We rent automation equipment to workshops and makers of large mouldings, and our machines go from hirer to hirer and get hard use. We need a six-axis industrial robot arm with a filament extruder on its end, for printing large objects and, with the extruder off, for general handling.

1. Carry 60 kg at the tool face, with up to 221 Nm about the fourth and fifth axes and 118 Nm about the sixth, plus 20 kg of equipment on the elbow.
2. Reach 2.2 m from the base axis to the wrist centre.
3. Turn a full circle at the base, 160° at the shoulder, 145° at the elbow and 105° each way at the wrist bend. Forearm roll and tool face must make six turns each way, with the extruder powered throughout.
4. Move the three main axes at 130°/s and the wrist axes at 220°/s.
5. Return to a point within 0.1 mm.
6. Tool face to ISO 9409-1-100-6-M8. The extruder takes 1.75 mm filament from 0.9 kg spools, 172 mm across, 114 mm wide, bore 22.6 mm. It runs on 24 V and a CAN bus.
7. Plug into our control cabinets: 400 V servo drives, two heavy-duty connectors of size 16B.
8. Stand on hirers' concrete floors within 1.2 by 2.1 m. One arm must be exchangeable for another without new holes in the floor. The arm alone must weigh under 800 kg, for our 1 t cranes.
9. The three main axes need mechanical end stops. A full-speed overrun of the base may spoil a small replaceable part, never a main casting.
10. Any motor must be changeable on the hirer's floor without parting the arm's joints, and each axis re-zeroed there with hand gauges or marks.
11. Sealed to IP65.
12. 300 a year. The maker is a machine works with a partner foundry. It cannot grind gear flanks or lap bevel gears.

## Design

**1. What the load asks of each joint**

The 221 Nm corresponds to 60 kg centred 375 mm from the wrist centre: 589 N × 0.375 m. The worst pose is the arm stretched level.

- Shoulder: the payload alone gives 589 N × (0.860 + 0.998 + 0.375) m = 1,315 Nm. The arm's own weight and the elbow equipment add an estimated 2,200 Nm.
- Elbow: 589 N × (0.998 + 0.375) m = 809 Nm, plus an estimated 320 Nm for forearm and wrist.
- Base bearing: an estimated 5,100 Nm of tilting moment at rest, and 12,000 Nm if the shoulder drive gives its full peak.

**2. Links that make 2.2 m**

The shoulder lies 400 mm ahead of the base axis, the upper arm is 860 mm long, and the forearm runs 976 mm at 210 mm above the elbow axis. Reach is 400 + 860 + √(976² + 210²) = 2,258 mm.

**3. Where the elbow motor sits**

- A motor at the shoulder with a parallel rod would take weight off the elbow. Over 145° of travel, though, the rod ends 17.5° from dead centre. With a 250 mm crank it would then carry 1,130 / (0.25 × sin 17.5°) = 15 kN, against 4.5 kN in mid-travel.
- I put motor and reducer on the elbow axis. The upper arm then carries about 50 kg more at its end (24 kg of motor and 26 kg of reducer), but the elbow gets 165° of travel.

**4. Where the wrist motors sit**

Two 6.7 kg motors at the wrist would add 2 × 6.7 × 9.81 × 0.998 = 131 Nm at the elbow, and their cables would have to cross a joint that turns many times. All three wrist motors therefore sit behind the elbow.

- Motor 4 turns the whole forearm.
- Motor 5 drives a 32 mm tube inside it.
- Motor 6 drives a 17 mm shaft inside that tube, steadied by two bearings. Its whirling speed is estimated at 5,600 rpm, against 3,900 rpm in use.

Bevel gears turn both drives at the wrist. A pair of spur gears carries the sixth axis round to the tool face.

**5. Torque and speed, axis by axis**

Large cycloidal reducers drive the main axes and strain wave gears the wrist, because both have very little play.

| Axis | Ratio | Rated Nm | Needed, steady | Speed |
|---|---|---|---|---|
| 1 | 140 | 1,960 | none from weight | 170°/s, to be held to 130°/s |
| 2 | 159 | 4,590 | about 3,500 | 150°/s |
| 3 | 145 | 1,568 | about 1,130 | 165°/s |
| 4 | 95 | 285 | 221 plus the head | 265°/s |
| 5 | 95 | 268 | 221 plus the head | 250°/s |
| 6 | 68.6 | 153 | 118 | 340°/s |

For the shoulder, 34 Nm × 159 × 0.85 = 4,595 Nm. The base reducer's bearings bear 8,820 Nm in work and 17,640 Nm in an emergency stop. I therefore hold the shoulder to 6,000 Nm in programmed moves, which keeps the estimated tilting moment at 8,550 Nm. Only the stop circuit may release the full 8,800 Nm.

The forearm hangs on a crossed roller bearing, 150 × 210 × 25 mm. It bears 11,400 Nm static against an estimated 3,200 Nm.

**6. Gears without ground flanks**

- The fast spur pairs run at 10 to 21 m/s. They are 42CrMo4, tempered to 34 HRC before hobbing, so no quench moves the teeth afterwards.
- Sun pinions and bevels carry more load at lower speed. They are case-hardened 16MnCr5, with 0.06 mm taken off each tooth to leave room for distortion.
- Shims set the mesh of the large bevels.

**7. Castings at 300 a year**

Sand moulds suit this volume, and cores make the hollow shapes.

- Base, column, upper arm, wrist body and wrist head are ductile iron.
- Elbow housing, motor carrier and forearm are aluminium A356, because their weight loads the shoulder.
- The upper arm is a closed box with 9 mm walls, about 246 × 149 mm at its waist. At 6,000 Nm the stress there is about 15 MPa, so stiffness governs and not strength.
- The seats of motor and reducer on axes 2 and 3 are ground in line, which keeps each sun pinion within 0.03 mm of its reducer's axis.

Flat brackets and plates are laser-cut. Rings, hubs and shafts are turned. Motors, reducers, bearings, seals, slip rings and connectors are bought.

**8. A floor plate between arm and concrete**

Anchors straight through the feet, 480 mm apart, would each see 12,000 / (0.48 × 2) = 12.5 kN with the arm straight ahead. A steel plate of 920 × 1,900 × 25 mm spreads its eight M20 anchors. Even if only the two nearest the lifted feet hold, 656 mm from the front feet, each sees 12,000 / (0.656 × 2) = 9.1 kN. With the arm over a corner, one may take nearly all, about 14 kN. The plate stays with the hirer, and the arm comes off it with four M24 bolts.

**9. A base stop that still allows a full circle**

A fixed stop 24 mm wide, met by a 40 mm striker at 235 mm radius, would cost about 16° of the circle. The stop is therefore a toggle that the striker swings over, and it blocks at ±181°. Rubber takes a slow overrun. In a fast one, estimated at 3.7 kJ, the striker's soft steel blade bends, takes about 2.9 kJ and is renewed. The other 0.8 kJ could reach the castings, so the base's drive must be held to 130°/s: 3.7 × (130 / 170)² = 2.16 kJ. A motor that still pushes with its peak of 4,900 Nm, while the blade bends at 160 kN, adds 4,900 × 2.9 / (160 × 0.235) = 380 J, which makes 2.5 kJ. Shoulder and elbow have rubber buffers.

**10. Cables through joints that keep turning**

- At the base the cables rise through a central tube and are gripped 150 mm above the deck. Some 520 mm of their length shares the twist: 180° / 0.52 m = 346° per metre.
- They loop over shoulder and elbow in conduit. No motor cable goes beyond the elbow.
- A hose from the elbow would wind itself six times round the forearm. The extruder's 24 V and CAN bus pass one slip ring at the forearm's root and one behind the tool plate. Between the rings a hose runs along the forearm, and its two leads cross the wrist bend.

**11. Assembly**

1. Build the centre gear into reducer 1, screw that under the column, and lower the column on the base.
2. Fit the cable tube, motor 1, reducer 2, the upper arm and motor 2.
3. Build the elbow with reducers 3 and 4 and the roll bearing. Join it to the arm and add motor 3.
4. Fit the forearm with its slip ring. Build and shim the wrist on a bench, then bolt it on.
5. Add the drive tube's rear gear, the motor carrier with its pinions and the wrist motors.
6. Lay in the tested harness, close the covers and fill the gear rooms.
7. On site, anchor the plate, bolt down the arm, plug it in, and mount tool plate, extruder and spool.

**12. Service**

- Main motors come out with their pinions. The pinions of motors 4 and 5 stay behind in their own bearings, and motor 6 slides out of a keyed coupling.
- Each brake leaves with its motor, so the arm must be slung or propped first. Gear rooms that the motor closes are drained first.
- Gauge pins re-zero axes 1 to 4, and scales axes 5 and 6. The sixth scale can be read only with the tool off.

**13. Check against the brief**

The model below still lacks the base's speed limit, the elbow's second pad, a clear path for the hose and a sealed controller plug. All four hold up its release.

- Payload and wrist moments: met by the rated torques. The bend, the closest, keeps 268 − 221 = 47 Nm for the head, or 32 kg at 150 mm, about twice its estimated weight. The base bearing is to be tested: even with the 6,000 Nm limit it has only 3% in hand in work, on an estimated moment. This must first be worked out from the links' real weights, and the shoulder's limit lowered if it passes 8,820 Nm.
- 20 kg on the elbow: the drives carry it, but the terminal box takes the only free pad. Missed until the housing gets threads for it, on a second pad that must be added to its casting, clear of the cables.
- Reach: met, 2,258 mm.
- Travel: met at the base (360°), shoulder (185°), elbow (165°), and roll and tool face (7.5 turns each way).
- Wrist bend: met by the arm, ±123°. With the extruder on, it is missed in some positions. The tool plate meets the forearm at 115° downward, and past about 70° a turned extruder can touch its hose. Programs must avoid this. The hose's stay and leads must get a path that clears the extruder up to 105°, to be worked out for all positions; should there be none, is 70° enough for the buyer while the extruder is on?
- Speeds: met by motor speed and ratio, at least 130°/s with the base's limit, and 250°/s.
- Return within 0.1 mm: to be tested.
- Tool face: met, six M8 on a 100 mm circle. Spool: met, 114 mm between cheeks 116 mm apart, with its 22.6 mm bore on a 22 mm axle. Extruder supply: met, 24 V and CAN.
- Cabinet connectors: two of size 16B, as asked. Their contact layout must still be matched to the buyer's cabinets.
- Floor space: met. The plate is 0.92 × 1.90 m. The plugs behind it make 1.04 m, and the bend of their leads about 1.15 m. Exchange without new holes: met. Anchoring is not shown: what an M20 anchor bears in each hirer's concrete must be worked out against the 14 kN.
- Arm mass: met. 645 kg is planned, and the links add up to nearer 710 kg. To be weighed.
- End stops: fitted on all three axes. The full-speed base overrun, at 130°/s, is to be tested. Whether the buffers of shoulder and elbow stop a loaded arm at full speed has yet to be calculated.
- Motor change and re-zeroing: met, with the propping, draining and tool removal above.
- IP65: to be tested on the arm, whose gear and cable rooms are shut by seals, gaskets or sealant. Missed by the extruder, whose feeder, feed motor and controller plug are not sealed. The controller must get a sealed plug; the feeder stays open to its spool and its motor unsealed, so can the buyer keep the extruder to dry rooms free of dust?
- Gear cutting: met without flank grinding or lapping. The soft flanks see 470 MPa at most and bear 700 MPa. Noise is to be tested.

design.py (build123d, millimetres) builds the pieces and their assembly, and ends with product, the parts list, where each made piece names the folder of its shop programs. Its other words: bodies: what moves as one, the first standing still; joins: how the copies of a body hold; joints: a tree, each at 0 in the pose drawn; stops: copies that meet at the end of a range; couples: gears, screws, belts and cables; followers: pushed along until they touch; cables: drawn only; order: each copy with the way it comes from, and how far; show: about six seconds of the product at work; stands: false if it is held, hung or bolted down; mounted: what a wall, door or bench holds; pushed: stays until it is moved on; yearly: how many are made in a year; spec: the ratings, loads, sizes and flows of such a product; drives: what moves each axis; tools: tool points with their payload; harnesses: wires and cables with their ends, holds and runs, cut to length. Part 1 of 6:

FILE: design.py
"""Six-axis industrial robot arm, 60 kg payload, 2258 mm reach, on a floor plate, with a filament extruder on its flange."""
from collections import namedtuple
from functools import cache
from math import acos, asin, atan2, cos, dist, pi, radians, sin, sqrt, tan

from build123d import *


# ================================================================ Axes

PLATE_T = 25
SHOULDER = (-400, PLATE_T + 645)  # x, z of axis 2
ARM_LENGTH = 860
FOREARM_RISE, FOREARM_LENGTH = 210, 976
FLANGE_REACH = 175
LEAN, DROOP, ROLL = 9, 10, 6
# Slip rings take the extruder's supply and bus across axes 4 and 6, so that its hose crosses axis 5 alone.
# As with any tool, the programs keep the extruder off the forearm, which its plate meets at 115 degrees of downward bend, and off the hose.
RANGES = {"base": (-180, 180), "shoulder": (-60, 125), "elbow": (-165, 0), "roll": (-2700, 2700), "bend": (-123, 123), "twist": (-2700, 2700)}
POSE = {"base": 0, "shoulder": -LEAN, "elbow": -90 - LEAN - DROOP, "roll": ROLL, "bend": DROOP, "twist": ROLL}

ARM = Pos(SHOULDER[0], 0, SHOULDER[1]) * Rot(0, LEAN, 0)
ELBOW = ARM * Pos(0, 0, ARM_LENGTH) * Rot(0, -LEAN - DROOP, 0)
WRIST = ELBOW * Pos(-FOREARM_LENGTH, 0, FOREARM_RISE) * Rot(ROLL, 0, 0)
HEAD = WRIST * Rot(0, DROOP, 0)
TOOL = HEAD * Rot(-ROLL, 0, 0)

# ================================================================ Shop standards

DRAFT = 1.5  # degrees, on cast walls
STOCK = 4  # on cast faces that are machined
LEAD_IN = 0.8  # chamfer at the mouth of a seat
PILOT_PLAY = 0.04  # comes off each spigot
MILLED_PLAY = 0.06  # goes on seats over 100 where seat or spigot is milled, being past the boring head
FINE_PLAY = 0.02  # comes off the spigots of the main motors and of reducers 2 and 3, whose seats on axes 2 and 3 are ground in line, to size
SLIDE_PLAY = 0.05  # goes on a bore and keyway that a motor's shaft is plugged into
PRESS = 0.01  # goes on each bearing journal (k5)
SEAT_PRESS = 0.02  # comes off each bearing seat (N7)
PAPER_T = 0.5  # gasket paper
SQUEEZED = 0.8  # what the screws leave of a rubber gasket's thickness
CORD, O_RING_GROOVE, O_RING_AT = 2, (2.8, 1.5), -4  # of each O-ring; its groove's width and depth; its place behind a reducer's flange
# The four spur pairs run at 14 to 21 m/s. With no flank grinder at hand they are hobbed last, from steel tempered to 34 HRC, so that no quench moves them;
# their flanks bear 700 MPa without end, against 300 in the wrist and 470 in axis 1 at peak torque
# Suns and mitres bear more, and are case-hardened; they run under 8.5 m/s at mid-face, and their quench takes 0.04 of the backlash at most.
BACKLASH = 0.06  # comes off each tooth
PITCH = {3: 0.5, 4: 0.7, 5: 0.8, 6: 1, 8: 1.25, 10: 1.5, 12: 1.75, 16: 2, 20: 2.5, 24: 3}  # ISO 261
CLEAR = {3: 3.4, 4: 4.5, 5: 5.5, 6: 6.6, 8: 9, 10: 11, 12: 13.5, 16: 17.5, 20: 22, 24: 25}  # ISO 273
SOCKET_HEAD = {3: (5.5, 2.5), 4: (7, 3), 5: (8.5, 4), 6: (10, 5), 8: (13, 6), 10: (16, 8), 12: (18, 10), 16: (24, 14)}  # ISO 4762: head, key
KEYS = {12: (4, 4, 2.5), 15: (5, 5, 3), 19: (6, 6, 3.5), 30: (6, 4, 2.5), 32: (10, 8, 5), 55: (8, 7, 4)}  # DIN 6885: width, height, seat
CIRCLIPS = {15: (14.3, 1, 21), 30: (28.6, 1.5, 37), 40: (37.5, 1.75, 47), 55: (52, 2, 64)}  # DIN 471: groove, thickness, outside
THICK_WASHERS = {5: (5.3, 15, 2), 8: (8.4, 23, 4), 12: (13, 35, 5)}  # DIN 7349 and DIN 6340: hole, outside, thickness
DOWEL_SLOT = (1, 0.02)  # a second dowel's play, along its slot and across
GAUGE_D = 10
GLAND_THREAD, GLAND_HOLE = (50, 1.5, 14), 50.5  # EN 60423: size, pitch, length
CENTRE = (0, 0)
UP = (Align.CENTER, Align.CENTER, Align.MIN)
DOWN = (Align.CENTER, Align.CENTER, Align.MAX)

# ================================================================ Sketches and features
# A face is named by the way it looks and its level on that axis; places on it by the other two coordinates.
# An outline is a belt laid anticlockwise round circles (u, v, r); a negative r is a hollow, 0 a sharp corner.

WAYS = {"+X": (1, 0, 0), "-X": (-1, 0, 0), "+Y": (0, 1, 0), "-Y": (0, -1, 0), "+Z": (0, 0, 1), "-Z": (0, 0, -1)}
Holes = namedtuple("Holes", "name way level spots d depth thread sink reamed through point", defaults=(0, None, False, False, 140))
Seat = namedtuple("Seat", "name way level at d depth cored fit", defaults=(0, True))
Land = namedtuple("Land", "name way level at d cored spigot above", defaults=(0, 0, 2 * STOCK))
Pocket = namedtuple("Pocket", "name way level belt above", defaults=(2 * STOCK,))
Groove = namedtuple("Groove", "name way level at d width")  # in a bore, from its level outward
Round = namedtuple("Round", "start outer bore edge", defaults=((), 0.5))  # outer and bore: steps (diameter, up to z)
Teeth = namedtuple("Teeth", "module count start end")
Mitre = namedtuple("Mitre", "module count width")


def face_at(way, level, at=CENTRE):
    origin = {"X": (level, *at), "Y": (at[0], level, at[1]), "Z": (*at, level)}[way[1]]
    return Plane(origin, x_dir=(0, 1, 0) if way[1] == "X" else (1, 0, 0), z_dir=WAYS[way])


def on(way, level, at=CENTRE, turn=0):
    return face_at(way, level, at).location * Rot(0, 0, turn)


def polar(r, angle, centre=CENTRE):
    return (centre[0] + r * cos(radians(angle)), centre[1] + r * sin(radians(angle)))


def ring(count, circle, centre=CENTRE, first=0.5):
    """A bolt circle; its first hole lies that part of a pitch from the u axis."""
    return [polar(circle / 2, (k + first) * 360 / count, centre) for k in range(count)]


def swung(places, angle=0, to=CENTRE):
    c, s = cos(radians(angle)), sin(radians(angle))
    return [(to[0] + u * c - v * s, to[1] + u * s + v * c, *rest) for u, v, *rest in places]


def seen(way, belt):
    """The belt in the coordinates of a face that looks that way."""
    return [(u, -v, r) for u, v, r in belt[::-1]] if way in ("+Y", "-Z", "-X") else list(belt)


def rounded(*corners):
    """The belt of a polygon whose corners are (u, v) or (u, v, radius)."""
    belt = []
    for k, (u, v, *radius) in enumerate(corners):
        a, b = ((Vector(*corners[(k + step) % len(corners)][:2]) - Vector(u, v)).normalized() for step in (-1, 1))
        r, sine = sum(radius), b.cross(a).Z
        centre = Vector(u, v) + (a + b) * (r / abs(sine) if r else 0)
        belt.append((centre.X, centre.Y, r if sine > 0 else -r))
    return belt


def oblong(u0, u1, v0, v1, r=0):
    return rounded((u0, v0, r), (u1, v0, r), (u1, v1, r), (u0, v1, r))


def disc(d, at=CENTRE):
    return [(*at, d / 2)]


def grown(belt, by):
    return [(u, v, r + by) for u, v, r in belt]


def wraps(belt):
    """For each circle of a belt: where the belt meets it, the middle of the wrap, and where it leaves."""
    heads = [atan2(b[1] - a[1], b[0] - a[0]) - asin((b[2] - a[2]) / dist(a[:2], b[:2])) for a, b in zip(belt, belt[1:] + belt[:1])]
    out = []
    for k, (u, v, r) in enumerate(belt):
        turn = (heads[k] - heads[k - 1]) % (2 * pi) - (2 * pi if r < 0 else 0)
        out.append([(u + r * sin(heads[k - 1] + part * turn), v - r * cos(heads[k - 1] + part * turn)) for part in (0, 0.5, 1)])
    return out


def outline(belt, plane=Plane.XY):
    with BuildSketch(plane) as sketch:
        if len(belt) == 1:
            with Locations(belt[0][:2]):
                Circle(belt[0][2])
        else:
            points = wraps(belt)
            with BuildLine():
                for k, wrap in enumerate(points):
                    Line(points[k - 1][2], wrap[0])
                    if belt[k][2]:
                        ThreePointArc(*wrap)
            make_face()
    return sketch.sketch


def block(way, level, belt, height, mode=Mode.ADD):
    """A straight extrusion."""
    extrude(outline(seen(way, belt), face_at(way, level)), height, dir=WAYS[way], mode=mode)


def drafted(way, level, belt, height, edge=0, draft=DRAFT):
    with BuildPart() as form:
        extrude(outline(seen(way, belt)), height, taper=draft)
        if edge:
            fillet(form.edges().group_by(Axis.Z)[-1], edge)
    return on(way, level) * form.part


def boss(way, level, belt, height, edge=0, draft=DRAFT, mode=Mode.ADD):
    """A cast extrusion: it tapers away from its level, and its top edge is rounded."""
    add(drafted(way, level, belt, height, edge, draft), mode=mode)


def slab(belt, low, high, edge=0, axis="Y", mode=Mode.ADD):
    """A cast extrusion to both sides of a parting through the origin."""
    add(drafted("-" + axis, 0, belt, -low, edge) + drafted("+" + axis, 0, belt, high, edge), mode=mode)


def blend(part, r):
    """Rounds the corners that the last feature has made with the rest."""
    fillet(part.edges(Select.NEW), r)


def spin(axis, corners, at=CENTRE, mode=Mode.ADD):
    """A revolve of corners (radius, level) or (radius, level, fillet)."""
    plane = face_at("+" + axis, 0, at)
    section = outline(rounded(*corners), Plane(plane.origin, x_dir=plane.x_dir, z_dir=-plane.y_dir))
    revolve(section, Axis(plane.origin, plane.z_dir), mode=mode)


def tube(d, bore, z0, z1, mode=Mode.ADD):
    spin("Z", [(bore / 2, z0), (d / 2, z0), (d / 2, z1), (bore / 2, z1)], mode=mode)


def stepped(start, steps, edge, side):
    """The corners (radius, z) of turned steps, outside (side 1) or inside (-1), with a chamfer on each free edge but a groove's."""
    corners, z0 = [], start
    for k, (d, z1) in enumerate(steps):
        ends = []
        for j, z, way in ((k - 1, z0, 1), (k + 1, z1, -1)):
            groove = 0 < j < len(steps) - 1 and steps[j][0] < min(steps[j - 1][0], steps[j + 1][0])
            free = not 0 <= j < len(steps) or side * (d - steps[j][0]) > 2 * edge + 0.5 and not groove
            ends.append([(d / 2 - side * edge, z), (d / 2, z + way * edge)][::way] if free and edge and d else [(d / 2, z)])
        corners, z0 = corners + ends[0] + ends[1], z1
    return corners


def lathe(shape, mode=Mode.ADD):
    bore = shape.bore or [(0, shape.outer[-1][1])]
    spin("Z", stepped(shape.start, shape.outer, shape.edge, 1) + stepped(shape.start, bore, shape.edge, -1)[::-1], mode=mode)


def tapped(name, way, level, spots, d, length, through=False):
    return Holes(name, way, level, spots, d, length if through else length + 2 * PITCH[d], length, through=through)


def bolted(name, way, level, spots, d, depth, sink=0):
    return Holes(name, way, level, spots, CLEAR[d], depth, sink=(SOCKET_HEAD[d][0] + 1, sink) if sink else None, through=True)


def gauge_hole(way, level, at, depth, through=False):
    """One of a pair of holes that a gauge pin lines up, to master an axis."""
    return Holes("gauge hole", way, level, [at], GAUGE_D, depth, reamed=True, through=through)


def dowel_slot(way, level, spots, d, depth):
    """A dowel or spigot at the first spot places the piece; the slot at the second points at it, and only keeps the piece from turning."""
    a, b = map(Vector, spots)
    ends = [b + (b - a).normalized() * side * DOWEL_SLOT[0] / 2 for side in (-1, 1)]
    return Pocket("dowel slot", way, level - sum(WAYS[way]) * depth, [(at.X, at.Y, (d + DOWEL_SLOT[1]) / 2) for at in ends], depth + 0.1)


def hole_and_slot(way, level, spots, d, depth):
    """For a pair of dowels."""
    return [Holes("dowel", way, level, spots[:1], d, depth, reamed=True), dowel_slot(way, level, spots, d, depth)]


def pilot_seat(name, way, level, at, d, depth, cored=0):
    return Seat(name, way, level, at, d + MILLED_PLAY * (d > 100), depth, cored)


def hole_cutter(holes):
    r = (holes.d - (PITCH[holes.d] if holes.thread else 0.2 * holes.reamed)) / 2
    depth = holes.depth + (holes.reamed and not holes.through)
    mouth, length = (holes.d, holes.thread) if holes.thread else holes.sink or (holes.d, holes.depth)
    with BuildPart() as cutter:
        Cylinder(mouth / 2, length, align=DOWN)
        spin("Z", [(0, -depth - (0 if holes.through else r / tan(radians(holes.point / 2)))), (r, -depth), (r, 0), (0, 0)])
    return cutter.part


def cutters(cut):
    """What a machined feature takes away."""
    if isinstance(cut, Holes):
        drill = hole_cutter(cut)
        return [on(cut.way, cut.level, at) * drill for at in cut.spots]
    with BuildPart() as cutter:
        if isinstance(cut, Pocket):
            block(cut.way, cut.level, cut.belt, cut.above)
        elif isinstance(cut, Groove):
            block(cut.way, cut.level, disc(cut.d, cut.at), cut.width)
        else:
            r, out = cut.d / 2, sum(WAYS[cut.way])
            if isinstance(cut, Land):
                corners = [(cut.spigot / 2, 0), (r, 0), (r, cut.above), (cut.spigot / 2, cut.above)]
            else:
                corners = [(0, -cut.depth), (r, -cut.depth), *([(r, -LEAD_IN), (r + LEAD_IN, 0)] if cut.fit else [(r, 0)]), (0, 0)]
            spin(cut.way[1], [(q, cut.level + out * h) for q, h in corners], cut.at)
    return [cutter.part]


def machine(*cuts):
    """Takes the machined features off the part in hand: faces and seats first, then the holes."""
    for drilled in (False, True):
        if tools := [tool for cut in cuts if isinstance(cut, Holes) == drilled for tool in cutters(cut)]:
            add(tools, mode=Mode.SUBTRACT)


def keyseat(d, z0, z1):
    width, _, depth = KEYS[d]
    return Pocket("keyseat", "+X", d / 2 - depth, [(0, z0 + width / 2, width / 2), (0, z1 - width / 2, width / 2)], depth + 0.1)


def keyway_size(bore):
    width, height, depth = KEYS[round(bore)]
    return width + bore - round(bore), round(bore) / 2 - depth + height + 0.3


def keyway(bore, z0, z1):
    width, reach = keyway_size(bore)
    block("+Z", z0, oblong(0, reach, -width / 2, width / 2), z1 - z0, Mode.SUBTRACT)


def half_tooth(module, pitch_r, r, backlash=BACKLASH):
    """Half the angle of a 20 degree involute tooth at radius r."""
    pressure, here = radians(20), acos(min(1, pitch_r * cos(radians(20)) / r))
    return (pi * module / 2 - backlash) / (2 * pitch_r) + (tan(pressure) - pressure) - (tan(here) - here)


def gear_outline(module, count, backlash=BACKLASH, tip=1.0):
    r = module * count / 2
    radii = [r + module * h for h in (-1.25, -0.6, 0, 0.5, tip)]
    flanks = [[(q * cos(a), q * sin(a)) for q in radii[::-side] for a in [2 * pi * k / count + side * half_tooth(module, r, q, backlash)]]
              for k in range(count) for side in (-1, 1)]
    with BuildSketch() as sketch:
        add(Face(Wire([edge for k, flank in enumerate(flanks) for edge in (Edge.make_line(flanks[k - 1][-1], flank[0]), Edge.make_spline([Vector(p) for p in flank]))])))
    return sketch.sketch


def tooth_gaps(teeth):
    wheel = gear_outline(teeth.module, teeth.count, tip=1.1)
    with BuildSketch(Plane.XY.offset(teeth.start)) as gaps:
        Circle(tip_d(teeth) / 2 + 2)
        add(wheel, mode=Mode.SUBTRACT)
    return gaps.sketch


def hob(teeth):
    extrude(tooth_gaps(teeth), teeth.end - teeth.start, dir=(0, 0, 1), mode=Mode.SUBTRACT)


def tip_d(teeth):
    return teeth.module * (teeth.count + 2)


def mitre_blank(gear):
    """Toe, crown and heel (radius, z) of a mitre gear whose apex is the origin and whose teeth face it."""
    r, add_on = gear.module * gear.count / 2, gear.module / sqrt(2)
    toe = 1 - gear.width / (r * sqrt(2))
    return [((r + add_on) * toe, (r - add_on) * toe), (r + add_on, r - add_on), (r - 3, r + 3)]


def mitre_flank(gear):
    """One flank of the gap at +x, from root to tip, on the plane that touches the back cone (Tredgold)."""
    cone, points = gear.module * gear.count / sqrt(2), []
    for h in (-1.25, -0.55, 0, 0.55, 1.15):
        q = cone + gear.module * h
        angle = pi / gear.count - sqrt(2) * half_tooth(gear.module, cone, q)
        x, y, z = q / sqrt(2) * cos(angle), max(q / sqrt(2) * sin(angle), 0.45 * gear.module), sqrt(2) * cone - q / sqrt(2)
        points.append(Vector(x, y, z) * (cone * sqrt(2) / (x + z)))
    return points


def mitre_teeth(gear):
    flank = mitre_flank(gear)
    section = flank + [Vector(p.X, -p.Y, p.Z) for p in flank[::-1]]
    toe = mitre_blank(gear)[0][1] / flank[0].Z
    gap = Solid.make_loft([Wire.make_polygon([p * size for p in section]) for size in (toe - 0.02, 1.02)], ruled=True)
    with PolarLocations(0, gear.count):
        add(gap, mode=Mode.SUBTRACT)


# ================================================================ Sizes

# ---- Bought drives. A servo's flange face is z = 0 with its shaft toward +z (IEC 60072 flanges FF215 and FF115).
Servo = namedtuple("Servo", "square flange pilot circle screw shaft shaft_length end_screw key stator brake length rotor")
MAIN_MOTOR = Servo(190, 18, 180, 215, 12, 32, 58, 12, (14, 54), 158, 206, 250, 96)
BASE_MOTOR = MAIN_MOTOR._replace(stator=118, brake=166, length=210)
SHOULDER_MOTOR = MAIN_MOTOR._replace(stator=198, brake=246, length=290)
WRIST_MOTOR = Servo(100, 12, 95, 115, 8, 19, 40, 8, (8, 36), 135, 180, 225, 50)
MOTOR_PILOT = 8
MAIN_SOCKETS = [(110, -24, 24), (110, 24, -18)]  # elbows of the power and the encoder socket, from the brake's rear face
SHOULDER_SOCKETS = [(119, -22, 24), MAIN_SOCKETS[1]]  # its power socket is of size M40
WRIST_SOCKETS = [(62, -15, 62), (62, 15, 62)]
M17, M23, M40, SOCKET_NOSE = 20, 26, 40, 28  # across the sockets of these sizes; from elbow to mouth

# A reducer's mounting face is z = 0, its pilot goes back to -rear, and its output face lies at +reach.
# Mass, ratio and rating are those of the stock sizes; pilots and screw circles are to be ordered as drawn
Reducer = namedtuple("Reducer", "d flange pilot rear front output reach case_screws output_screws ratio")  # screws: count, size, circle
# The main bearings of reducer 1 bear 8820 Nm in work and 17640 Nm in an emergency stop. Stretched out and loaded, the arm gives 5100 Nm at rest, 8550 Nm at the torque
# that the shoulder's drive is held to in every programmed move, and 12000 Nm at its peak, which only the stop circuit releases.
WORKING_TORQUE = {"shoulder": 6000}
REDUCER_1 = Reducer(345, 25, 284, 12, 88, 250, 100, (16, 12, 317), (9, 16, 180), 35)
REDUCER_2 = Reducer(325, 25, 280, 65, 48, 245, 65, (16, 12, 302), (12, 16, 180), 159)
REDUCER_3 = Reducer(280, 22, 236, 54, 40, 205, 55, (12, 12, 258), (12, 12, 160), 145)
REDUCER_5 = Reducer(160, 16, 126, 16, 46, 100, 51, (10, 8, 144), (8, 10, 68), 80)
REDUCER_6 = Reducer(138, 12, 104, 42, 12, 70, 6, (12, 5, 116), (8, 8, 48), 80)
ROLL_RATIO = 80
SUN = Teeth(2.5, 44, 422, 442)
# Suns of reducers 2 and 3: with planets of 79 teeth and 52 pins 159:1, with 72 and 40 pins 145:1
INPUT_TEETH, ELBOW_TEETH = Teeth(1.25, 26, 92, 108), Teeth(1.25, 20, 92, 108)  # the neck behind them lets the hob run out
MOTOR_GAP = 33  # from the flange of motor 2 or 3 to its reducer

# ---- Floor plate and base
PLATE = oblong(-460, 460, -950, 950, 12)
ANCHORS = [(x, y) for x in (-416, 416) for y in (-906, -280, 280, 906)]
FEET = [(x, y) for x in (-240, 240) for y in (-300, 300)]
BASE_Z, FOOT_Z, RING_Z, DRUM_Z = 90, 177, 303, 440
BASE_SOLE = BASE_Z + 3  # the parting; only the feet stand lower
BASE_R, BASE_WALL, FOOT_WALL, ROOF_Z = 287, 13, 28, 279
DRUM_R, DRUM_BORE = 194, 358
TURRET_Z = 445  # the column's joint face
DECK_Z = 318  # underside of the deck that carries reducer 1
REAR_X, REAR_HALF = 408, 150
LEVELLING_PAD = Round(0, [(100, BASE_Z - PLATE_T)], [(25, BASE_Z - PLATE_T)], 1)
SLOT_ANGLES = range(45, 151, 15)
STOP_SLOTS = [side * angle for side in (-1, 1) for angle in SLOT_ANGLES]
CAM_HOLES = [polar(262, side * (angle + SLOT_ANGLES.step / 2)) for side in (-1, 1) for angle in SLOT_ANGLES[:-1]]  # in the lands between the slots
# Stop of axis 1: the striker swings a toggle in the top of the post, until it lies against its pocket's wall a degree past either limit
POST_TOP, POST_HALF = 442, 62
TOGGLE_AT, TOGGLE_Z, TOGGLE_T, TOGGLE_HALF, TOGGLE_NOSE, TOGGLE_SWING = (312, 0), 387, 24.8, 12, 80, 35
# The toggle's low nose passes under the striker's buffer and slides on the bare tip of its blade; the rubber meets only the shank, from near the middle of the swing
TOGGLE_SHANK, TOGGLE_NOSE_T = 60, 14.5
PIVOT = (12, 25, 10, 16)  # ISO 7379: shoulder and its length, thread and its length
GAUGE_1, GAUGE_1_Z = (-222, 60), 341
# The oil of reducer 1 drains from its lowest points through its carrier, past an O-ring into the deck, and out of the far side of the drum
SUMP_AT, SUMP_D, SUMP_Z, SUMP_RING = (0, 112), 10, 332, 12
WEEP_D, WEEP_DIP = 10, 2  # water that gets under the column's rim leaves the drum's well by a hole that dips into its floor
FRONT_BOSS_X = -305
SITE_EARTH, SITE_EARTH_X, SITE_WASHER_T = (-120, 122), REAR_X + 8, 1.6  # for the works' own bonding lead
RATING_PLATE, RATING_PLATE_AT = (100, 70), (347, 217)
BOX_X, BOX_HALF, BOX_EAR, BOX_Z, BOX_T, BOX_WALL = 455, 118, 140, (150, 312), 8, 6
BOX_MID = sum(BOX_Z) / 2
GASKET_T = 2
BOX_SCREWS = [(y, BOX_MID + z) for y in (-131, 131) for z in (-60, 0, 60)]
BOX_WINDOW = oblong(-108, 108, 170, 290, 12)
INLET_Z = 224
INLETS = [(-80, INLET_Z), (-22, INLET_Z)]  # power, signals
INLET_SCREWS = [(y, z) for y in (-16, 16) for z in (-51.5, 51.5)]  # housing size 16B
INLET_HALF, INLET_H, HOOD_RIM, HOOD_H = 46.5, 28, 8, 98
Gland = namedtuple("Gland", "across length")  # over the flats of its nut
M12_GLAND, M16_GLAND, M25_GLAND, M32_GLAND = Gland(15, 18), Gland(19, 22), Gland(29, 34), Gland(38, 42)
# A hood's neck: its mouth (up from the inlet's middle, out from the panel), its slant from plumb and its diameter
HOOD_NECKS, HOOD_NECK_D = [((-24, 77), 30), ((-26, 84), 48)], 48
BOARD_AT, BOARD_SIZE, BOARD_T, BOARD_X = (57, BOX_MID), (96, 110), 1.6, BOX_X - 14
BOARD_HOLES = [(u, v) for u in (-42, 42) for v in (-49, 49)]
BAR_AT, BAR_SIZE, BAR_SCREWS = (2, BOX_MID), (9, 126, 12), [(0, -58), (0, 58)]  # the earth bar
BATTERY_AT, BATTERY_SIZE, BATTERY_SCREWS, BATTERY_LEAD = (60, 208), (70, 96, 32), [(-26, -39), (26, 39)], (0, -39)
ENCODER_AMPS = 0.2  # each, at 5 V
ENCODER_NETS = {axis: ["+5V", "GND", "VBAT", "SCREEN", f"DP{axis}", f"DN{axis}", f"TH{axis}"] for axis in range(1, 7)}  # pins 1 to 7
SIGNAL_NETS = ["+24V", *(net for axis in (1, 2, 3) for net in ENCODER_NETS[axis][4:]), "SCREEN", "GND", *(net for axis in (4, 5, 6) for net in ENCODER_NETS[axis][:3:-1])]
BASE_EARTH, COLUMN_EARTH, ARM_EARTH, CARRIER_EARTH = (250, -80), (-20, 85), (0, 74), (26, 268)  # each link that 400 V passes has its own
CONDUIT_D, BUNDLE_D, DOME_CABLES_D, ARM_CABLES_D = 42, 22, 31, 23
CLAMP_HALF, CLAMP_LONG, CLAMP_H, CLAMP_SCREWS = 38, 30, 28, [(0, -29), (0, 29)]
CLAMP_PLATE_T, LOCK_WASHER_T = 3, 0.7
BASE_CLAMP = (250, (195, 85), 145)  # level, place, heading of the cable; a hand reaches it through the connector window
TUBE_SCREWS = ring(4, 94)
TRAY_T, TRAY_GASKET_T = 2, 3  # the cable loop lies on the tray, which is earthed through its screws
TRAY_Z = BASE_SOLE - SQUEEZED * TRAY_GASKET_T - TRAY_T
TRAY_SCREWS = [*(polar(BASE_R - BASE_WALL / 2, angle) for angle in range(50, 311, 20)),
               *((x, side * y) for x, y in ((250, REAR_HALF - BASE_WALL / 2), (350, REAR_HALF - BASE_WALL / 2), (REAR_X - 9, 120), (REAR_X - 9, 40)) for side in (-1, 1))]
CABLE_TUBE = Round(DECK_Z - 6, [(110, DECK_Z), (70, 530)], [(60, 530)], 1)

# ---- Column
COLUMN_Z, TROUGH_Z, COLUMN_DECK, FAR_WALL_Z, COLUMN_WALL = 447, 500, 524, 575, 24
COLUMN_ROWS = [(440, 188), (490, 188), (535, 186), (580, 175), (640, 167), (720, 162), (810, 159), (900, 157)]  # z, radius about axis 1
COLUMN_NOSE = 62
SAIL = rounded((-345, 492, 12), (-215, 464, 200), (-170, 452), (153, 452), (128, 512, 200), (42, 640, 500), (-110, 787, 550), (-270, 863, 400), (-362, 886, 12), (-385, 700))
SHOULDER_DISC = disc(382, (SHOULDER[0] - 10, SHOULDER[1] + 21))
DISC_Y, SCALLOP_D = -45, 330
REDUCER_2_Y = 40
MOTOR_2_Y = REDUCER_2_Y - REDUCER_2.rear - MOTOR_GAP
WINDOW = [(-170, 636, 21), (-128, 624, 21)]
EYE = (SHOULDER[0] + 27, SHOULDER[1] + 244)
BULL, PINION_1 = Teeth(3, 88, 472, 496), Teeth(3, 22, 31, 59)
MOTOR_1, MOTOR_1_Z = (BULL.module * (BULL.count + PINION_1.count) / 2, 0), 530
GEAR_ROOF, END_FLOAT = 500, 0.4
BULL_BORE, SHRINK, SHRINK_SEAT = 86, 0.06, 14  # the wheel is shrunk on the centre gear, which is relieved from this seat up to its bearing
BULGE_X, BULGE_Y = 268, 106
COLUMN_LUGS = [(x, side * y) for x, y in ((-168, 160), (170, 122)) for side in (-1, 1)]
SHOULDER_PLUGS = [(SHOULDER[0], SHOULDER[1] + z) for z in (128, -128)]
TURRET_DRAIN, TURRET_FILLER = ("-Y", -196, (11, 470)), (-82, 30)  # of the oil bath of bull wheel and reducer 1, the filler
GAUGE_2 = (-89, 165)  # from axis 2; it faces the arm's gauge hole with the arm upright
# A rubber buffer on the striker takes a slow overrun. Of one at full speed, reach and load (3.7 kJ), the soft steel blade takes 2.9 kJ by bending 35 degrees
# at 160 kN, and is then renewed
STRIKER_Z, STRIKER_X, STRIKER_H = 466, -235, 68
STRIKER_FLANGE, STRIKER_SINK = 24, 8
BLADE_W, BLADE_T, BLADE_ROOT = 60, 30, 5
STRIKER_BUFFER_T, STRIKER_BUFFER_H = 5, 34  # 90 Shore A; it is pushed up to the blade's root and leaves its tip bare
STRIKER_SCREWS = [(x, y) for x in (-18, 18) for y in (-34, 34)]
POST_T, POST_X = 10, 200
POST_SCREWS = [(POST_X, 482), (POST_X, 510)]
NEAR_CLAMP, FAR_CLAMP = ((POST_X - 8, 688), -22), ((POST_X, 610), -8)  # place, slope of the cable
BRACKET_T, BRACKET_X, BRACKET_Y, BRACKET_HALF, BRACKET_TOP, BRACKET_LEGS = 4, -104, -36, 15, 770, (47, 56)
BRACKET_SCREWS, BRACKET_ACCESS = [(BRACKET_X + x, BRACKET_Y) for x in (22, 38)], 11  # screws and driver pass the top leg
# The dome shuts the cable tube, and grips the cables high above it, so that 520 of their length lie on axis 1 and share its twist
DOME_H, DOME_FLANGE, DOME_ROOF, DOME_SCREWS = 150, 6, 6, ring(4, 98)
DOME = Round(0, [(112, DOME_FLANGE), (80, DOME_H)], [(73, DOME_H - DOME_ROOF), (50.5, DOME_H)], 1)
CENTRE_GEAR = Round(405, [(80 + PRESS, 415), (86, SUN.start), (tip_d(SUN), SUN.end), (94, BULL.start), (BULL_BORE + SHRINK, BULL.start + SHRINK_SEAT), (84.5, GEAR_ROOF), (80 + PRESS, 510)], [(73, 510)])
BULL_WHEEL = Round(BULL.start, [(tip_d(BULL), BULL.end)], [(BULL_BORE, BULL.end)])
BASE_PINION = Round(10, [(50, PINION_1.start), (tip_d(PINION_1), PINION_1.end)], [(MAIN_MOTOR.shaft, PINION_1.end)])
INPUT_PINION, ELBOW_PINION = (Round(10, [(48, 70), (int(t.module * (t.count - 2.5)), t.start), (tip_d(t), t.end)], [(MAIN_MOTOR.shaft, 63), (13, t.end)])
                              for t in (INPUT_TEETH, ELBOW_TEETH))

# ---- Upper arm: axis 2 at the origin, axis 3 above it
ARM_NEAR, ARM_PARTING, ARM_FAR, ARM_WALL, ARM_EDGE = 100, 175, 250, 9, 24
ARM_HUBS = [CENTRE, (0, ARM_LENGTH)]
ARM_OUTLINE = [(0, 0, 165), (2323, 520, -2200), (0, ARM_LENGTH, 142), (-2323, 520, -2200)]
ARM_SEAT_Y, ARM_HEADS_Y, ARM_COVER_Y = 105, 135, 254
ARM_OPENING, ARM_COVER_D, ARM_COVER_T, ARM_COVER_SCREWS = 212, 246, 4, ring(6, 230)
ARM_RIBS = [((-88, 345), (85, 655)), ((-85, 570), (80, 305))]
BUFFER_W, BUFFER_H, BUFFER_BACK, BUFFER_T = 56, 38, 18, 34  # 90 Shore A
BUFFER_SCREWS = [(-BUFFER_T - BUFFER_BACK / 2, v) for v in (-16, 16)]  # from the middle of the buffer's face
BUFFER_Y = 50
ARM_BUFFERS = [(polar(255, 101), 191), (polar(255, 64), -26)]  # the middle of each face, and the way it looks
HORNS = (101 + RANGES["shoulder"][1] + 1, 64 + RANGES["shoulder"][0] - 1)  # each buffer meets its horn a degree past the limit
ELBOW_LUG = 12  # half the angle of the lug that the elbow's buffers meet

# ---- Elbow housing: axis 3 at the origin, the forearm toward -x
REDUCER_3_Y = ARM_SEAT_Y - REDUCER_3.reach
MOTOR_3_Y = REDUCER_3_Y - REDUCER_3.rear - MOTOR_GAP
ELBOW_BUFFERS = [(polar(183, 182), 272), (polar(183, ELBOW_LUG + 1), ELBOW_LUG - 89)]
ELBOW_DISC = [(-8, -6, 144), (8, -6, 144)]
ELBOW_GATE_Z = -148
ELBOW_GAUGE = polar(148, 240)  # it faces the arm's gauge hole with axis 3 at -90
WEB_Y = MOTOR_3_Y + 12
EAR_Y = WEB_Y + 2
ABUTMENT_H = 36  # behind each buffer block
ROLL_AXIS = (0, FOREARM_RISE)
BARREL_X, BULKHEAD_X, GEAR_FLOOR_X, CASE_X, WRIST_MOTOR_X = -160, -125, -80, -25, 45
WHEEL, PINION = 57, 48  # teeth of module 2
MOTOR_4_DIP = 8
MOTOR_4, MOTOR_5 = polar(WHEEL + PINION, 180 + MOTOR_4_DIP, ROLL_AXIS), polar(WHEEL + PINION, 0, ROLL_AXIS)
CASE_END = [(36, -58, 8), (58, -36, 8), (58, 36, 8), (36, 58, 8)]  # a flat face between two chamfers, about a motor's axis
GEAR_CASE = [*swung(CASE_END, 180, MOTOR_4), (-66, MOTOR_4[1] - 58, 8), (-28, 112, -29), (*ROLL_AXIS, 69), *swung(CASE_END, 0, MOTOR_5), (0, FOREARM_RISE + 4, 72)]
CASE_SCREWS = [*(polar(59, a, MOTOR_4) for a in (90, 180, 270)), *(polar(59, a, MOTOR_5) for a in (90, 0, 270)), polar(69, 90, ROLL_AXIS)]
CASE_DOWELS = [(-56, 258), (56, 156)]
CARRIER_T, CASE_FACE_X = 12, CASE_X - PAPER_T
CASE_OPENING = [circle for angle in (0, 180 + MOTOR_4_DIP) for circle in swung([(58, -32, -3), (WHEEL + PINION, 0, 53), (58, 32, -3), (0, 0, 62.5)], angle, ROLL_AXIS)]
ROLL_SCREWS, RING_SCREWS, FOREARM_SCREWS = ring(12, 133), ring(16, 230), ring(16, 176)
ROLL_FACE_X = -198
# Forearm, wrist and payload hang on a crossed roller bearing: 11400 Nm static against 3200 Nm at the elbow's peak. Front ring and retainer stop short of their faces
# by the nip, so that they clamp its rings even when these are 0.12 narrow. Housing and hub each have their two seats ground in one holding,
# and the bearing has no play in either: circular spline and flexspline are centred within 0.01
NIP, SPLINE_PLAY = 0.2, 0.01
ROLL_BEARING, ROLL_BEARING_X = (150, 210, 25), (-178, -153)
HUB_FLANGE_T, RETAINER_T, RETAINER_SPIGOT, RETAINER_SINK = 15, 10, 3, 6
FLEXSPLINE_D, FLEXSPLINE_X, CIRCULAR_SPLINE_D, CIRCULAR_SPLINE_X = 116, -181, 152, -142
HUB_WEB_X, HUB_SCREWS, RETAINER_SCREWS = -194.5, ring(12, 90), ring(16, 135)
ROOT_D, ROOT_SPIGOT, ROOT_GAUGE = 190, 156, (-88, 0)  # of the forearm
RETAINER_X = ROLL_BEARING_X[1] + RETAINER_T
RETAINER = Round(ROLL_BEARING_X[1] - RETAINER_SPIGOT, [(ROLL_BEARING[0] - 0.2, ROLL_BEARING_X[1]), (164, RETAINER_X)], [(120, RETAINER_X)])
ROLL_HUB = Round(ROLL_FACE_X, [(ROOT_D, ROLL_FACE_X + HUB_FLANGE_T), (164, ROLL_BEARING_X[0]), (ROLL_BEARING[0] + PRESS, RETAINER.start - NIP)],
                 [(ROOT_SPIGOT + MILLED_PLAY, HUB_WEB_X), (52, HUB_WEB_X + 7), (44, FLEXSPLINE_X), (FLEXSPLINE_D, FLEXSPLINE_X + 3), (120, RETAINER.start - NIP)], 0.4)
RING_O_RING, RING_RECESS = 212, (216.4, NIP + 1.4)  # the O-ring lies round the bearing, in the front ring's face
FRONT_RING = Round(NIP, [(250, 40)], [RING_RECESS, (ROLL_BEARING[1] + FINE_PLAY, BARREL_X - ROLL_BEARING_X[0]), (194, 26), (210, 40)])
RING_GAUGES = [(16, 8), (16, -12)]  # they carry the gauge of axis 4, whose pin drops into the forearm's flange
# The slip ring of axis 4 lies round the forearm's flange, between the two rings of screws, with its brushes on the far side; z runs forward from the front ring's face
ROLL_RING_BORE, ROLL_TRACKS_D, ROLL_RING_D, ROLL_RING_LIP, BRUSH_FOOT_T = 192, 202, 215, 1.5, 3
BRUSH_ANGLE, BRUSH_R, OUTLET_ANGLE, OUTLET_R = 22.5, 142, 45, 95
TOP_Z, TOOL_BOX_AT = 300, (-72, -12)
TOOL_BOX_SCREWS = [(-38, -24), (38, 24)]
ELBOW_CLAMP = (288, (-66, 92), -25)
ELBOW_PLUG = (-128, (-150, 202))  # roll bearing, reducer 4 and the spur gears share an oil bath, which drains here with the forearm down
CASE_PLUG = (175, (-58, FOREARM_RISE))  # filler and level
AXIS_3_PLUGS = [(0, -106), (32, 106)]
ROLL_TEETH, BEND_TEETH = Teeth(2, WHEEL, -65, -51), Teeth(2, WHEEL, -42, -28)  # along x
ROLL_GEAR = Round(-77, [(75, ROLL_TEETH.start), (tip_d(ROLL_TEETH), ROLL_TEETH.end)], [(55, ROLL_TEETH.end)])
BEND_GEAR = Round(BEND_TEETH.start, [(tip_d(BEND_TEETH), BEND_TEETH.end), (46, -25)], [(30, -25)])
GEAR_SPACER = Round(-47, [(33.6, BEND_TEETH.start)], [(30 + SLIDE_PLAY, BEND_TEETH.start)], 0.2)  # from the bearing's inner ring to the bend gear, ahead of the key
ROLL_PINION_TEETH, BEND_PINION_TEETH = (Teeth(2, PINION, WRIST_MOTOR_X - t.end, WRIST_MOTOR_X - t.start) for t in (ROLL_TEETH, BEND_TEETH))
# Each pinion stays in the carrier on two bearings, between shoulders and circlips, so that its motor pulls out alone.
PINION_BEARINGS = (42, 66)  # from the motor's flange
BORE_CLIP = (65, 2, 54)  # DIN 472 62x2: groove, thickness, inside
ROLL_PINION, BEND_PINION = (Round(5, [(39.9, PINION_BEARINGS[0] - 1.85), (CIRCLIPS[40][0], PINION_BEARINGS[0]), (40 + PRESS, PINION_BEARINGS[1]), (46, t.start), (tip_d(t), t.end)],
                                  [(WRIST_MOTOR.shaft + SLIDE_PLAY, t.end)]) for t in (ROLL_PINION_TEETH, BEND_PINION_TEETH))
SHAFT_D, TUBE_BORE = 17, 23
COUPLING, COUPLING_PIN = Round(6, [(34, 64)], [(WRIST_MOTOR.shaft + SLIDE_PLAY, 42), (SHAFT_D, 64)]), 53  # it slides on the motor's key as the forearm warms

# ---- Forearm and wrist body: the wrist centre at the origin, the elbow toward +x
NOSE_X, ROOT_X = 145, FOREARM_LENGTH + ROLL_FACE_X
NOSE_D, NOSE_T, ROOT_T = 120, 18, 14
FOREARM_ROWS = [(42, 180), (42, 310), (46, 410), (59, 586), (73, 745)]  # radius, x
FOREARM_WALL, FOREARM_RIB_END = 10, 330
NOSE_SCREWS, NOSE_DOWEL = ring(10, 102, first=0), polar(52, 54)
# The hose is tied to a mount halfway along the forearm, and to a stay of soft rod whose flattened end lies under one of the wrist's screws.
HOSE_D, MOUNT_X, MOUNT_Y, MOUNT_SEAT = 19, 413, -52, (45.5, 46.9)  # the seat's radii, front and rear
STAY_D, STAY_SCREW, STAY_END, STAY_FLAT, STAY_HOLE = 6, 6, 6, 18, 6.4
STAY_T, STAY_W = 0.4 * STAY_D, 1.96 * STAY_D  # of the flat
STAY_BENDS, STAY_TIE, STAY_TAIL = [(60, 30, 45, 30), (14, -96, 25, 200)], 5, 32  # feed, turn, angle, radius; then straight on to the tie, and past it
NECK_R, NECK_BORE, NECK_SEAT = 37.5, 62, 36
BEVEL_PASSAGE, BEVEL_ROOM, BEVEL_ROOM_X = 57, 61, 30  # the tube's bevel goes in through the bored shoulder of its bearings, and runs in a wider, cored room
REDUCER_5_Y, TRUNNION_D, CARTRIDGE_Y = 58, 60, -64
WRIST_PLUG_X, WRIST_PLUG_Z = 128, 58
# Each of the wrist's three gear rooms has an oil bath, with a filler above and a drain below: level, place
BEVEL_PLUGS, CHEEK_PLUGS, TWIST_PLUGS = (38, (0, -8)), (51.5, (-39, -80)), (30, (-89, 0))
LARGE_MITRE, SMALL_MITRE = Mitre(2, 26, 8), Mitre(2, 18, 8)
SHIM_T = 0.5
TUBE_START, TUBE_PIN, SHAFT_START = 72, 86, 44
SHAFT_PIN = TUBE_PIN  # it is driven in through the hole of the tube's pin
TUBE_END, SHAFT_END = FOREARM_LENGTH - 21, FOREARM_LENGTH + 3
TUBE_BEVEL_HUB = Round(29, [(45, NECK_SEAT), (40 + PRESS, 60), (37.5, 61.85), (39.9, 100)])
RELIEF_D, BEND_RELIEF = 36, 20.5  # in the toes of the large mitres, where the crowns of the small ones pass
TUBE_BEVEL_BORE = [(RELIEF_D, 21.5), (28 - PRESS, 33), (25, 37), (28 - PRESS, 44.5), (30, 100)]
DRIVE_TUBE = Round(TUBE_START, [(30 - 0.02, 101), (32, FOREARM_LENGTH - 54), (30, FOREARM_LENGTH - 25), (28.6, FOREARM_LENGTH - 23.4), (29.9, TUBE_END)], [(TUBE_BORE, TUBE_END)], 0.4)
TUBE_KEY = (FOREARM_LENGTH + BEND_TEETH.start, FOREARM_LENGTH - 26)
SHANK_D = 13
DRIVE_SHAFT = Round(SHAFT_START, [(SHAFT_D - PILOT_PLAY, SHAFT_END)], [(SHANK_D, 98), (12, SHAFT_END)], 0.3)
# Two bearings steady the shaft in the tube, whose bore is bought honed to G7. The pair then whirls at 5600 rpm, and runs at up to 3900
STEADIES = (350, 660)
SHAFT_BEVEL_SHANK = Round(21, [(19, 26), (15, SHAFT_START), (SHANK_D - PILOT_PLAY, 96)])
CROSS_SHAFT_SHANK = Round(21, [(19, 26), (15, 88), (14.3, 89.1), (14.9, 92)])
CROSS_KEY = (72, 86)
BEND_BEVEL_END, TWIST_BEVEL_END = 40, 28
CARTRIDGE = Round(26, [(40 - PILOT_PLAY, -CARTRIDGE_Y), (65, 69)], [(28 - SEAT_PRESS, 33), (24, 62), (28 - SEAT_PRESS, 69)])
CARTRIDGE_SCREWS = ring(4, 50)
# The sleeve shuts the wrist's oil off from the forearm; its ring groove meets the plugs at any angle. The bevels' mesh is set by shims at its two ends, 1 mm in all
SLEEVE_END, SLEEVE_O_RING, SLEEVE_PORT = NOSE_X - 6 - SHIM_T, 134.4, WRIST_PLUG_X - 2
SLEEVE = Round(60, [(NECK_BORE - 0.1, SLEEVE_PORT - 4), (NECK_BORE - 3, SLEEVE_PORT + 4), (NECK_BORE - 0.1, SLEEVE_O_RING - O_RING_GROOVE[0] / 2),
                    (NECK_BORE - 2 * O_RING_GROOVE[1], SLEEVE_O_RING + O_RING_GROOVE[0] / 2), (NECK_BORE - 0.1, SLEEVE_END)], [(55, SLEEVE_END - 7), (52, SLEEVE_END)])

# ---- Wrist head: the wrist centre at the origin, the flange toward -x
CROSS_TEETH, SIDE_TEETH = Teeth(2, 42, 76, 88), Teeth(2, 36, 76, 88)
SIDE_AXIS = (-CROSS_TEETH.count - SIDE_TEETH.count, 0)
CROSS_GEAR, SIDE_GEAR = (Round(69, [(19, 70), (30, t.start), (tip_d(t), t.end)], [(15, t.end)], 0.4) for t in (CROSS_TEETH, SIDE_TEETH))
CHEEK = [(0, 0, 57), (*SIDE_AXIS, 50)]
CHEEK_ROOM = [(0, 0, 46), (*SIDE_AXIS, 40)]
CHEEK_IN, CHEEK_OUT, COVER_GASKET_T, COVER_T = -44, -95, 1, 10
COVER_SCREWS = [(0, 51.5), (0, -51.5), (51.5, 0), (-70, 45.8), (-70, -45.8), (SIDE_AXIS[0] - 45, 0)]
HEAD_X, HEAD_R = -150, 64
YOKE_FOOT_Y, YOKE_SKIRT_Y, YOKE_OUT_Y = 72, 86, 134
YOKE_SEAT_Y = REDUCER_5_Y + REDUCER_5.reach
YOKE_HEADS_Y = YOKE_SEAT_Y + 13
YOKE = [(0, 0, 83), (-98, 70, -30), (-134, 26, 12), (-134, -26, 12), (-98, -70, -30)]
YOKE_FOOT_X = -104
YOKE_SCREWS, YOKE_DOWELS = [(x, z) for x in (-136, -115) for z in (-25, 25)], [(-125, z) for z in (-10, 10)]
CAP_SCREWS = ring(4, 108)
WRIST_CAP = Round(-1.5, [(90 - 0.1, 0), (124, 5)])
TOOL_FLANGE = Round(-22, [(80, -12), (125 - PILOT_PLAY, 0)], [(REDUCER_6.output, -19), (25, -6), (63, 0)])  # ISO 9409-1-100-6-M8
TOOL_SCREWS, TOOL_DOWEL = ring(6, 100, first=0), (0, 50)
FLANGE_DOWEL, FLANGE_SINK = (28.5, 0), 8  # the pilot centres the flange, one dowel clocks it, and the screws hold 600 Nm by friction
MARK, MARK_T = (20, 20), 1
MARKS = {"neck": (-39, (86, 0)), "head": (-66, (-139.5, 0))}
INDEX = oblong(40, 75, -MARK[1] / 2, MARK[1] / 2, 1)  # on the cheek, over the neck's scale

# ---- Extruder, in the head's coordinates
TOOL_T, TOOL_HALF, TOOL_TOP, TOOL_BOTTOM = 12, 58, 66, -290
TOOL_X = -FLANGE_REACH - TOOL_T
SPOOL_CHEEK_T = 6
SPOOL_CHEEK = rounded((-281, -197, 3), (-FLANGE_REACH, -197, 3), (-FLANGE_REACH, -30, 20), (-237, 142, 20), (-237, 222, 3), (-334, 222, 3), (-334, 142, 20), (-281, -18, 20))
CHEEK_SCREWS = [(TOOL_X + TOOL_T / 2, z) for z in (-60, -120, -180)]
SPOOL_AT, SPOOL_D = (-296, 192), 172
NOZZLE_X, NOZZLE_Z, FEED_Z = -300, -324, -274
HANGER_T, HANGER_HALF, HANGER_X, HANGER_TOP, HANGER_Z = 10, 38, -281, -80, -197  # the front plate; it narrows below the cheeks
HANGER_SCREWS = [(HANGER_X + HANGER_T / 2, z) for z in (-120, -180)]
STEPPER_HALF, STEPPER_LENGTH, STEPPER_SCREWS = 21, 24, [(y, FEED_Z + z) for y in (-15.5, 15.5) for z in (-15.5, 15.5)]  # NEMA 17
FEEDER_X, FEEDER_SINK, COUPLER_Z = -309, 7.5, -235
GUIDE_T, GUIDE_X, GUIDE_Z, GUIDE_SCREWS = 12, -294, -172, [(0, -129), (0, -143)]
GUIDE_TUBE_D, GUIDE_TUBE_BORE, GUIDE_TUBE_SEAT = 6, 3, 8
CONTROLLER_AT, CONTROLLER_SIZE, CONTROLLER_SCREWS = (0, -140), (90, 62, 24), [(-34, 0), (34, 0)]  # between the cheeks
TWIST_RING_X, TWIST_RING_D, TWIST_TRACKS_D, LOBE_HALF, LOBE_Z = HEAD_X - 1, 152, 141, 40, -138
ROTOR_R, ROTOR_BUSH_D = 66.5, 7
ROTOR_SCREWS, ROTOR_LEAD = [polar(ROTOR_R, 270 + side * 25) for side in (-1, 1)], (0, -ROTOR_R)


def case_ring(reducer, centre=CENTRE):
    count, _, circle = reducer.case_screws
    spots = ring(count, circle, centre)
    return spots[1:-1] if reducer is REDUCER_1 else spots  # the pinion of axis 1 takes the room of two screws


def output_ring(reducer, centre=CENTRE):
    return ring(reducer.output_screws[0], reducer.output_screws[2], centre)


def motor_ring(motor, centre=CENTRE):
    return ring(4, motor.circle, centre)


def buffer_spots(buffers):
    return [spot for at, heading in buffers for spot in swung(BUFFER_SCREWS, heading, at)]


def motor_taps(name, motor, way, level, at):
    return tapped(f"{name} screws", way, level, motor_ring(motor, at), motor.screw, motor.screw + 8)


def motor_seat(name, motor, way, level, at, cored):
    return [pilot_seat(f"{name} pilot", way, level, at, motor.pilot, MOTOR_PILOT + 1, cored), motor_taps(name, motor, way, level, at)]

def seats_in_line(axis, reducer, reducer_y, motor_y, at):
    """They hold the sun on the motor's shaft within 0.03 of the reducer's axis."""
    return [Seat(f"reducer {axis} pilot", "+Y", reducer_y, at, reducer.pilot, reducer.rear + 1, reducer.pilot - 18),
            Seat(f"motor {axis} pilot", "-Y", motor_y, at, MAIN_MOTOR.pilot, MOTOR_PILOT + 1, 98)]


# ================================================================ Floor plate and base

PLATE_TAPS = tapped("foot bolts", "+Z", PLATE_T, FEET, 24, PLATE_T, True)


def make_floor_plate():
    with BuildPart() as plate:
        extrude(outline(PLATE), PLATE_T)
        machine(bolted("anchors", "+Z", PLATE_T, ANCHORS, 20, PLATE_T), PLATE_TAPS)
    return plate.part


def make_levelling_pad():
    with BuildPart() as pad:
        lathe(LEVELLING_PAD)
    return pad.part


CARRIER_Z = TURRET_Z - REDUCER_1.reach
WELL_Z, WELL_FILLET = CARRIER_Z + 2, 8
TOGGLE_POCKET = [(*at, TOGGLE_HALF) for at in (TOGGLE_AT, *(polar(56, 180 + side * TOGGLE_SWING, TOGGLE_AT) for side in (-1, 1)))]
CAM_TAPPING = tapped("cam screws", "+Z", RING_Z, CAM_HOLES, 8, 12)
SITE_EARTH_CUTS = [Pocket("earth seat", "+X", SITE_EARTH_X, swung(oblong(-22, 22, -13, 13, 11), to=SITE_EARTH), STOCK), tapped("site earth", "+X", SITE_EARTH_X, [SITE_EARTH], 8, 14)]
BASE_CUTS = [
    Land("deck, underside", "-Z", DECK_Z, CENTRE, 230, 56),
    Land("clamp boss", "-Z", BASE_CLAMP[0], BASE_CLAMP[1], 96),
    tapped("cable tube screws", "-Z", DECK_Z, TUBE_SCREWS, 6, 13),
    Land("earth boss", "-Z", BASE_CLAMP[0], BASE_EARTH, 40),
    tapped("clamp and earth screws", "-Z", BASE_CLAMP[0], [*swung(CLAMP_SCREWS, BASE_CLAMP[2], BASE_CLAMP[1]), BASE_EARTH], 6, 14),
    *[Land("foot seat", "+Z", FOOT_Z, at, 56) for at in FEET],
    Land("deck", "+Z", CARRIER_Z + 5, CENTRE, 280, 56),
    pilot_seat("reducer 1 pilot", "+Z", CARRIER_Z + 5, CENTRE, REDUCER_1.output, 5, 56),
    Seat("O-ring recess", "+Z", CARRIER_Z, SUMP_AT, SUMP_RING + 2 * CORD, O_RING_GROOVE[1], fit=False),
    Holes("oil passage", "+Z", CARRIER_Z, [SUMP_AT], SUMP_D, CARRIER_Z - SUMP_Z, point=118),
    Holes("oil drain", "+Y", DRUM_R, [(SUMP_AT[0], SUMP_Z)], 12, DRUM_R - SUMP_AT[1] + SUMP_D / 2, 17, point=118),
    Holes("weep hole", "+Y", DRUM_R, [(0, WELL_Z - WEEP_DIP + WEEP_D / 2)], WEEP_D, DRUM_R - DRUM_BORE / 2 + 2 * WELL_FILLET, point=118),
    Pocket("toggle pocket", "+Z", TOGGLE_Z, TOGGLE_POCKET, POST_TOP + 1 - TOGGLE_Z),
    tapped("toggle pivot", "+Z", TOGGLE_Z, [TOGGLE_AT], PIVOT[2], PIVOT[3] + 3),
    Land("gauge seat", "+Z", GAUGE_1_Z, GAUGE_1, 26, above=STOCK),
    gauge_hole("+Z", GAUGE_1_Z, GAUGE_1, 15),
    Seat("cable tube bore", "-Z", DECK_Z, CENTRE, 70.2, 37, 56, False),
    bolted("foot bolts", "+Z", FOOT_Z, FEET, 24, FOOT_Z - BASE_Z),
    Holes("dowel holes", "+Z", FOOT_Z, [(176, -320), (-176, 320)], 20, FOOT_WALL + 2, through=True),
    bolted("reducer 1 screws", "-Z", DECK_Z, output_ring(REDUCER_1), 16, 37),
    Pocket("connector face", "+X", REAR_X, oblong(-165, 165, 138, 340, 12), 14),
    Pocket("gate", "+X", REAR_X + 8, oblong(-34, 34, 80, 150, 11)),
    Pocket("connector window", "+X", REAR_X - 24, BOX_WINDOW, 24),
    tapped("box screws", "+X", REAR_X, BOX_SCREWS, 6, 12),
    *[Land("sole", "-Z", BASE_Z, at, 110) for at in FEET],
    tapped("tray screws", "-Z", BASE_SOLE, TRAY_SCREWS, 5, 12),
]


def base_tail():
    """The box behind the ring, whose top rises by a ramp."""
    ramp = rounded((200, 0), (REAR_X + 20, 0), (REAR_X + 20, 326), (347, 326, 20), (307, RING_Z - 2, 40), (200, RING_Z - 2))
    with BuildPart() as tail:
        boss("+Z", BASE_SOLE, oblong(205, REAR_X + 11, -REAR_HALF, REAR_HALF, 14), 240)
        block("+Y", -REAR_HALF, ramp, 2 * REAR_HALF, Mode.INTERSECT)
        fillet([edge for edge in tail.edges() if edge.bounding_box().min.Z > RING_Z - 3 and abs(edge.center().Y) > 100], 5)
    return tail.part


@cache
def base_body():
    sole = BASE_SOLE
    with BuildPart() as base:
        spin("Z", [(0, sole), (BASE_R, sole), (BASE_R - 5, RING_Z, 5), (DRUM_R, RING_Z, 4), (DRUM_R - 4, DRUM_Z, 3), (0, DRUM_Z)])
        add(base_tail())
        for x, y in FEET:
            foot = [(x, y, 48), (x * 0.72, y * 1.06, 36), (x * 0.2, y * 0.8, 36), (x * 0.86, y * 0.55, 30)]
            boss("+Z", sole, foot if x * y > 0 else foot[::-1], FOOT_Z - sole, 6)
            blend(base, 8)
            boss("+Z", FOOT_Z, disc(52, (x, y)), STOCK)
            boss("-Z", sole, disc(84, (x, y)), sole - BASE_Z + STOCK)
        boss("+Z", RING_Z - 8, oblong(274, 334, -POST_HALF, POST_HALF, 12), POST_TOP + 8 - RING_Z, 5)  # the post behind the drum, and its gusset
        loft([outline(oblong(300, x, -half, half, 6), Plane.XY.offset(z)) for z, x, half in ((305, 408, POST_HALF - 4), (322, 407, POST_HALF - 5), (385, 329, POST_HALF - 8))], ruled=True)
        boss("+Z", 320, disc(26, (364, -90)), 11, 2)
        boss("+Z", sole, oblong(FRONT_BOSS_X, -270, -30, 30, 10), 150, 5)
        blend(base, 5)
        boss("+Z", RING_Z - 1, oblong(-268, -205, 20, 85, 10), 42, 4)
        blend(base, 5)
        flare = rounded((230, RING_Z - 0.5), (274.5, RING_Z, 38), (276, RING_Z + 44), (284, RING_Z + 44), (284, RING_Z - 6), (230, RING_Z - 6))  # the post's foot flows into the ring
        extrusion = extrude(outline(flare, Plane.XZ), POST_HALF, both=True, mode=Mode.PRIVATE)
        add(extrusion & drafted("+Z", RING_Z - 8, oblong(220, 295, 12 - POST_HALF, POST_HALF - 12), 60))
        # pockets round the ring, for the cams of an optional zone switch
        slot = rounded((202, -17, 5), (246, -21, 5), (246, -7, 3), (300, -7), (300, 7), (246, 7, 3), (246, 21, 5), (202, 17, 5))
        pocket = drafted("-Z", RING_Z + 1, slot, 15, draft=3)
        with Locations(*[Rot(0, 0, angle) for angle in STOP_SLOTS]):
            add(pocket, mode=Mode.SUBTRACT)
        # the well for the reducer
        spin("Z", [(0, CARRIER_Z + 5 + STOCK), (134, CARRIER_Z + 5 + STOCK), (138, WELL_Z), (DRUM_BORE / 2 - 2, WELL_Z, WELL_FILLET), (DRUM_BORE / 2 + 1, DRUM_Z), (0, DRUM_Z)], mode=Mode.SUBTRACT)
    return base.part


@cache
def base_room():
    """The room for the cable loop, open below, and the hollow of the post."""
    sole, inner = BASE_SOLE, BASE_R - BASE_WALL
    with BuildPart() as room:
        spin("Z", [(0, sole), (inner, sole), (inner - 6, ROOF_Z, 10), (168, ROOF_Z, 8), (165, DECK_Z, 10), (112, DECK_Z), (108, DECK_Z - STOCK), (30, DECK_Z - STOCK), (28, CARRIER_Z + 40), (0, CARRIER_Z + 40)])
        boss("+Z", sole, oblong(180, REAR_X - 18, BASE_WALL - REAR_HALF, REAR_HALF - BASE_WALL, 24), ROOF_Z - sole + 4, 10)
        boss("+Z", sole, oblong(342, REAR_X - 17, -122, 122, 16), 305 - sole, 8)
        boss("+Z", ROOF_Z, oblong(289, 321, 16 - POST_HALF, POST_HALF - 16, 10), 55, 6, 3)
        level, at, heading = BASE_CLAMP
        for pad in (swung(oblong(-18, 18, -42, 42, 10), heading, at), disc(26, BASE_EARTH)):
            boss("-Z", ROOF_Z + 6, pad, ROOF_Z + 6 - level + STOCK, mode=Mode.SUBTRACT)
    return room.part


def foot_rooms():
    """They lie outside the ring's wall, which runs unbroken round the cable room."""
    hollows = [[(x * 0.92, y * 0.78, 18), (x * 0.72, y * 1.06, 20), (x * 0.5, y * 0.95, 17)][::1 if x * y > 0 else -1] for x, y in FEET]
    return [drafted("+Z", BASE_SOLE, hollow, FOOT_Z - BASE_SOLE - FOOT_WALL, 8) + drafted("-Z", BASE_SOLE, hollow, 30, draft=5) for hollow in hollows]


def make_base():
    with BuildPart() as base:
        add(base_body())
        add([base_room(), *foot_rooms()], mode=Mode.SUBTRACT)
        machine(*BASE_CUTS, *SITE_EARTH_CUTS, CAM_TAPPING)
    return base.part


def make_rating_plate():
    with BuildPart() as plate:
        with BuildSketch():
            RectangleRounded(*RATING_PLATE, 3)
        extrude(amount=MARK_T)
    return plate.part
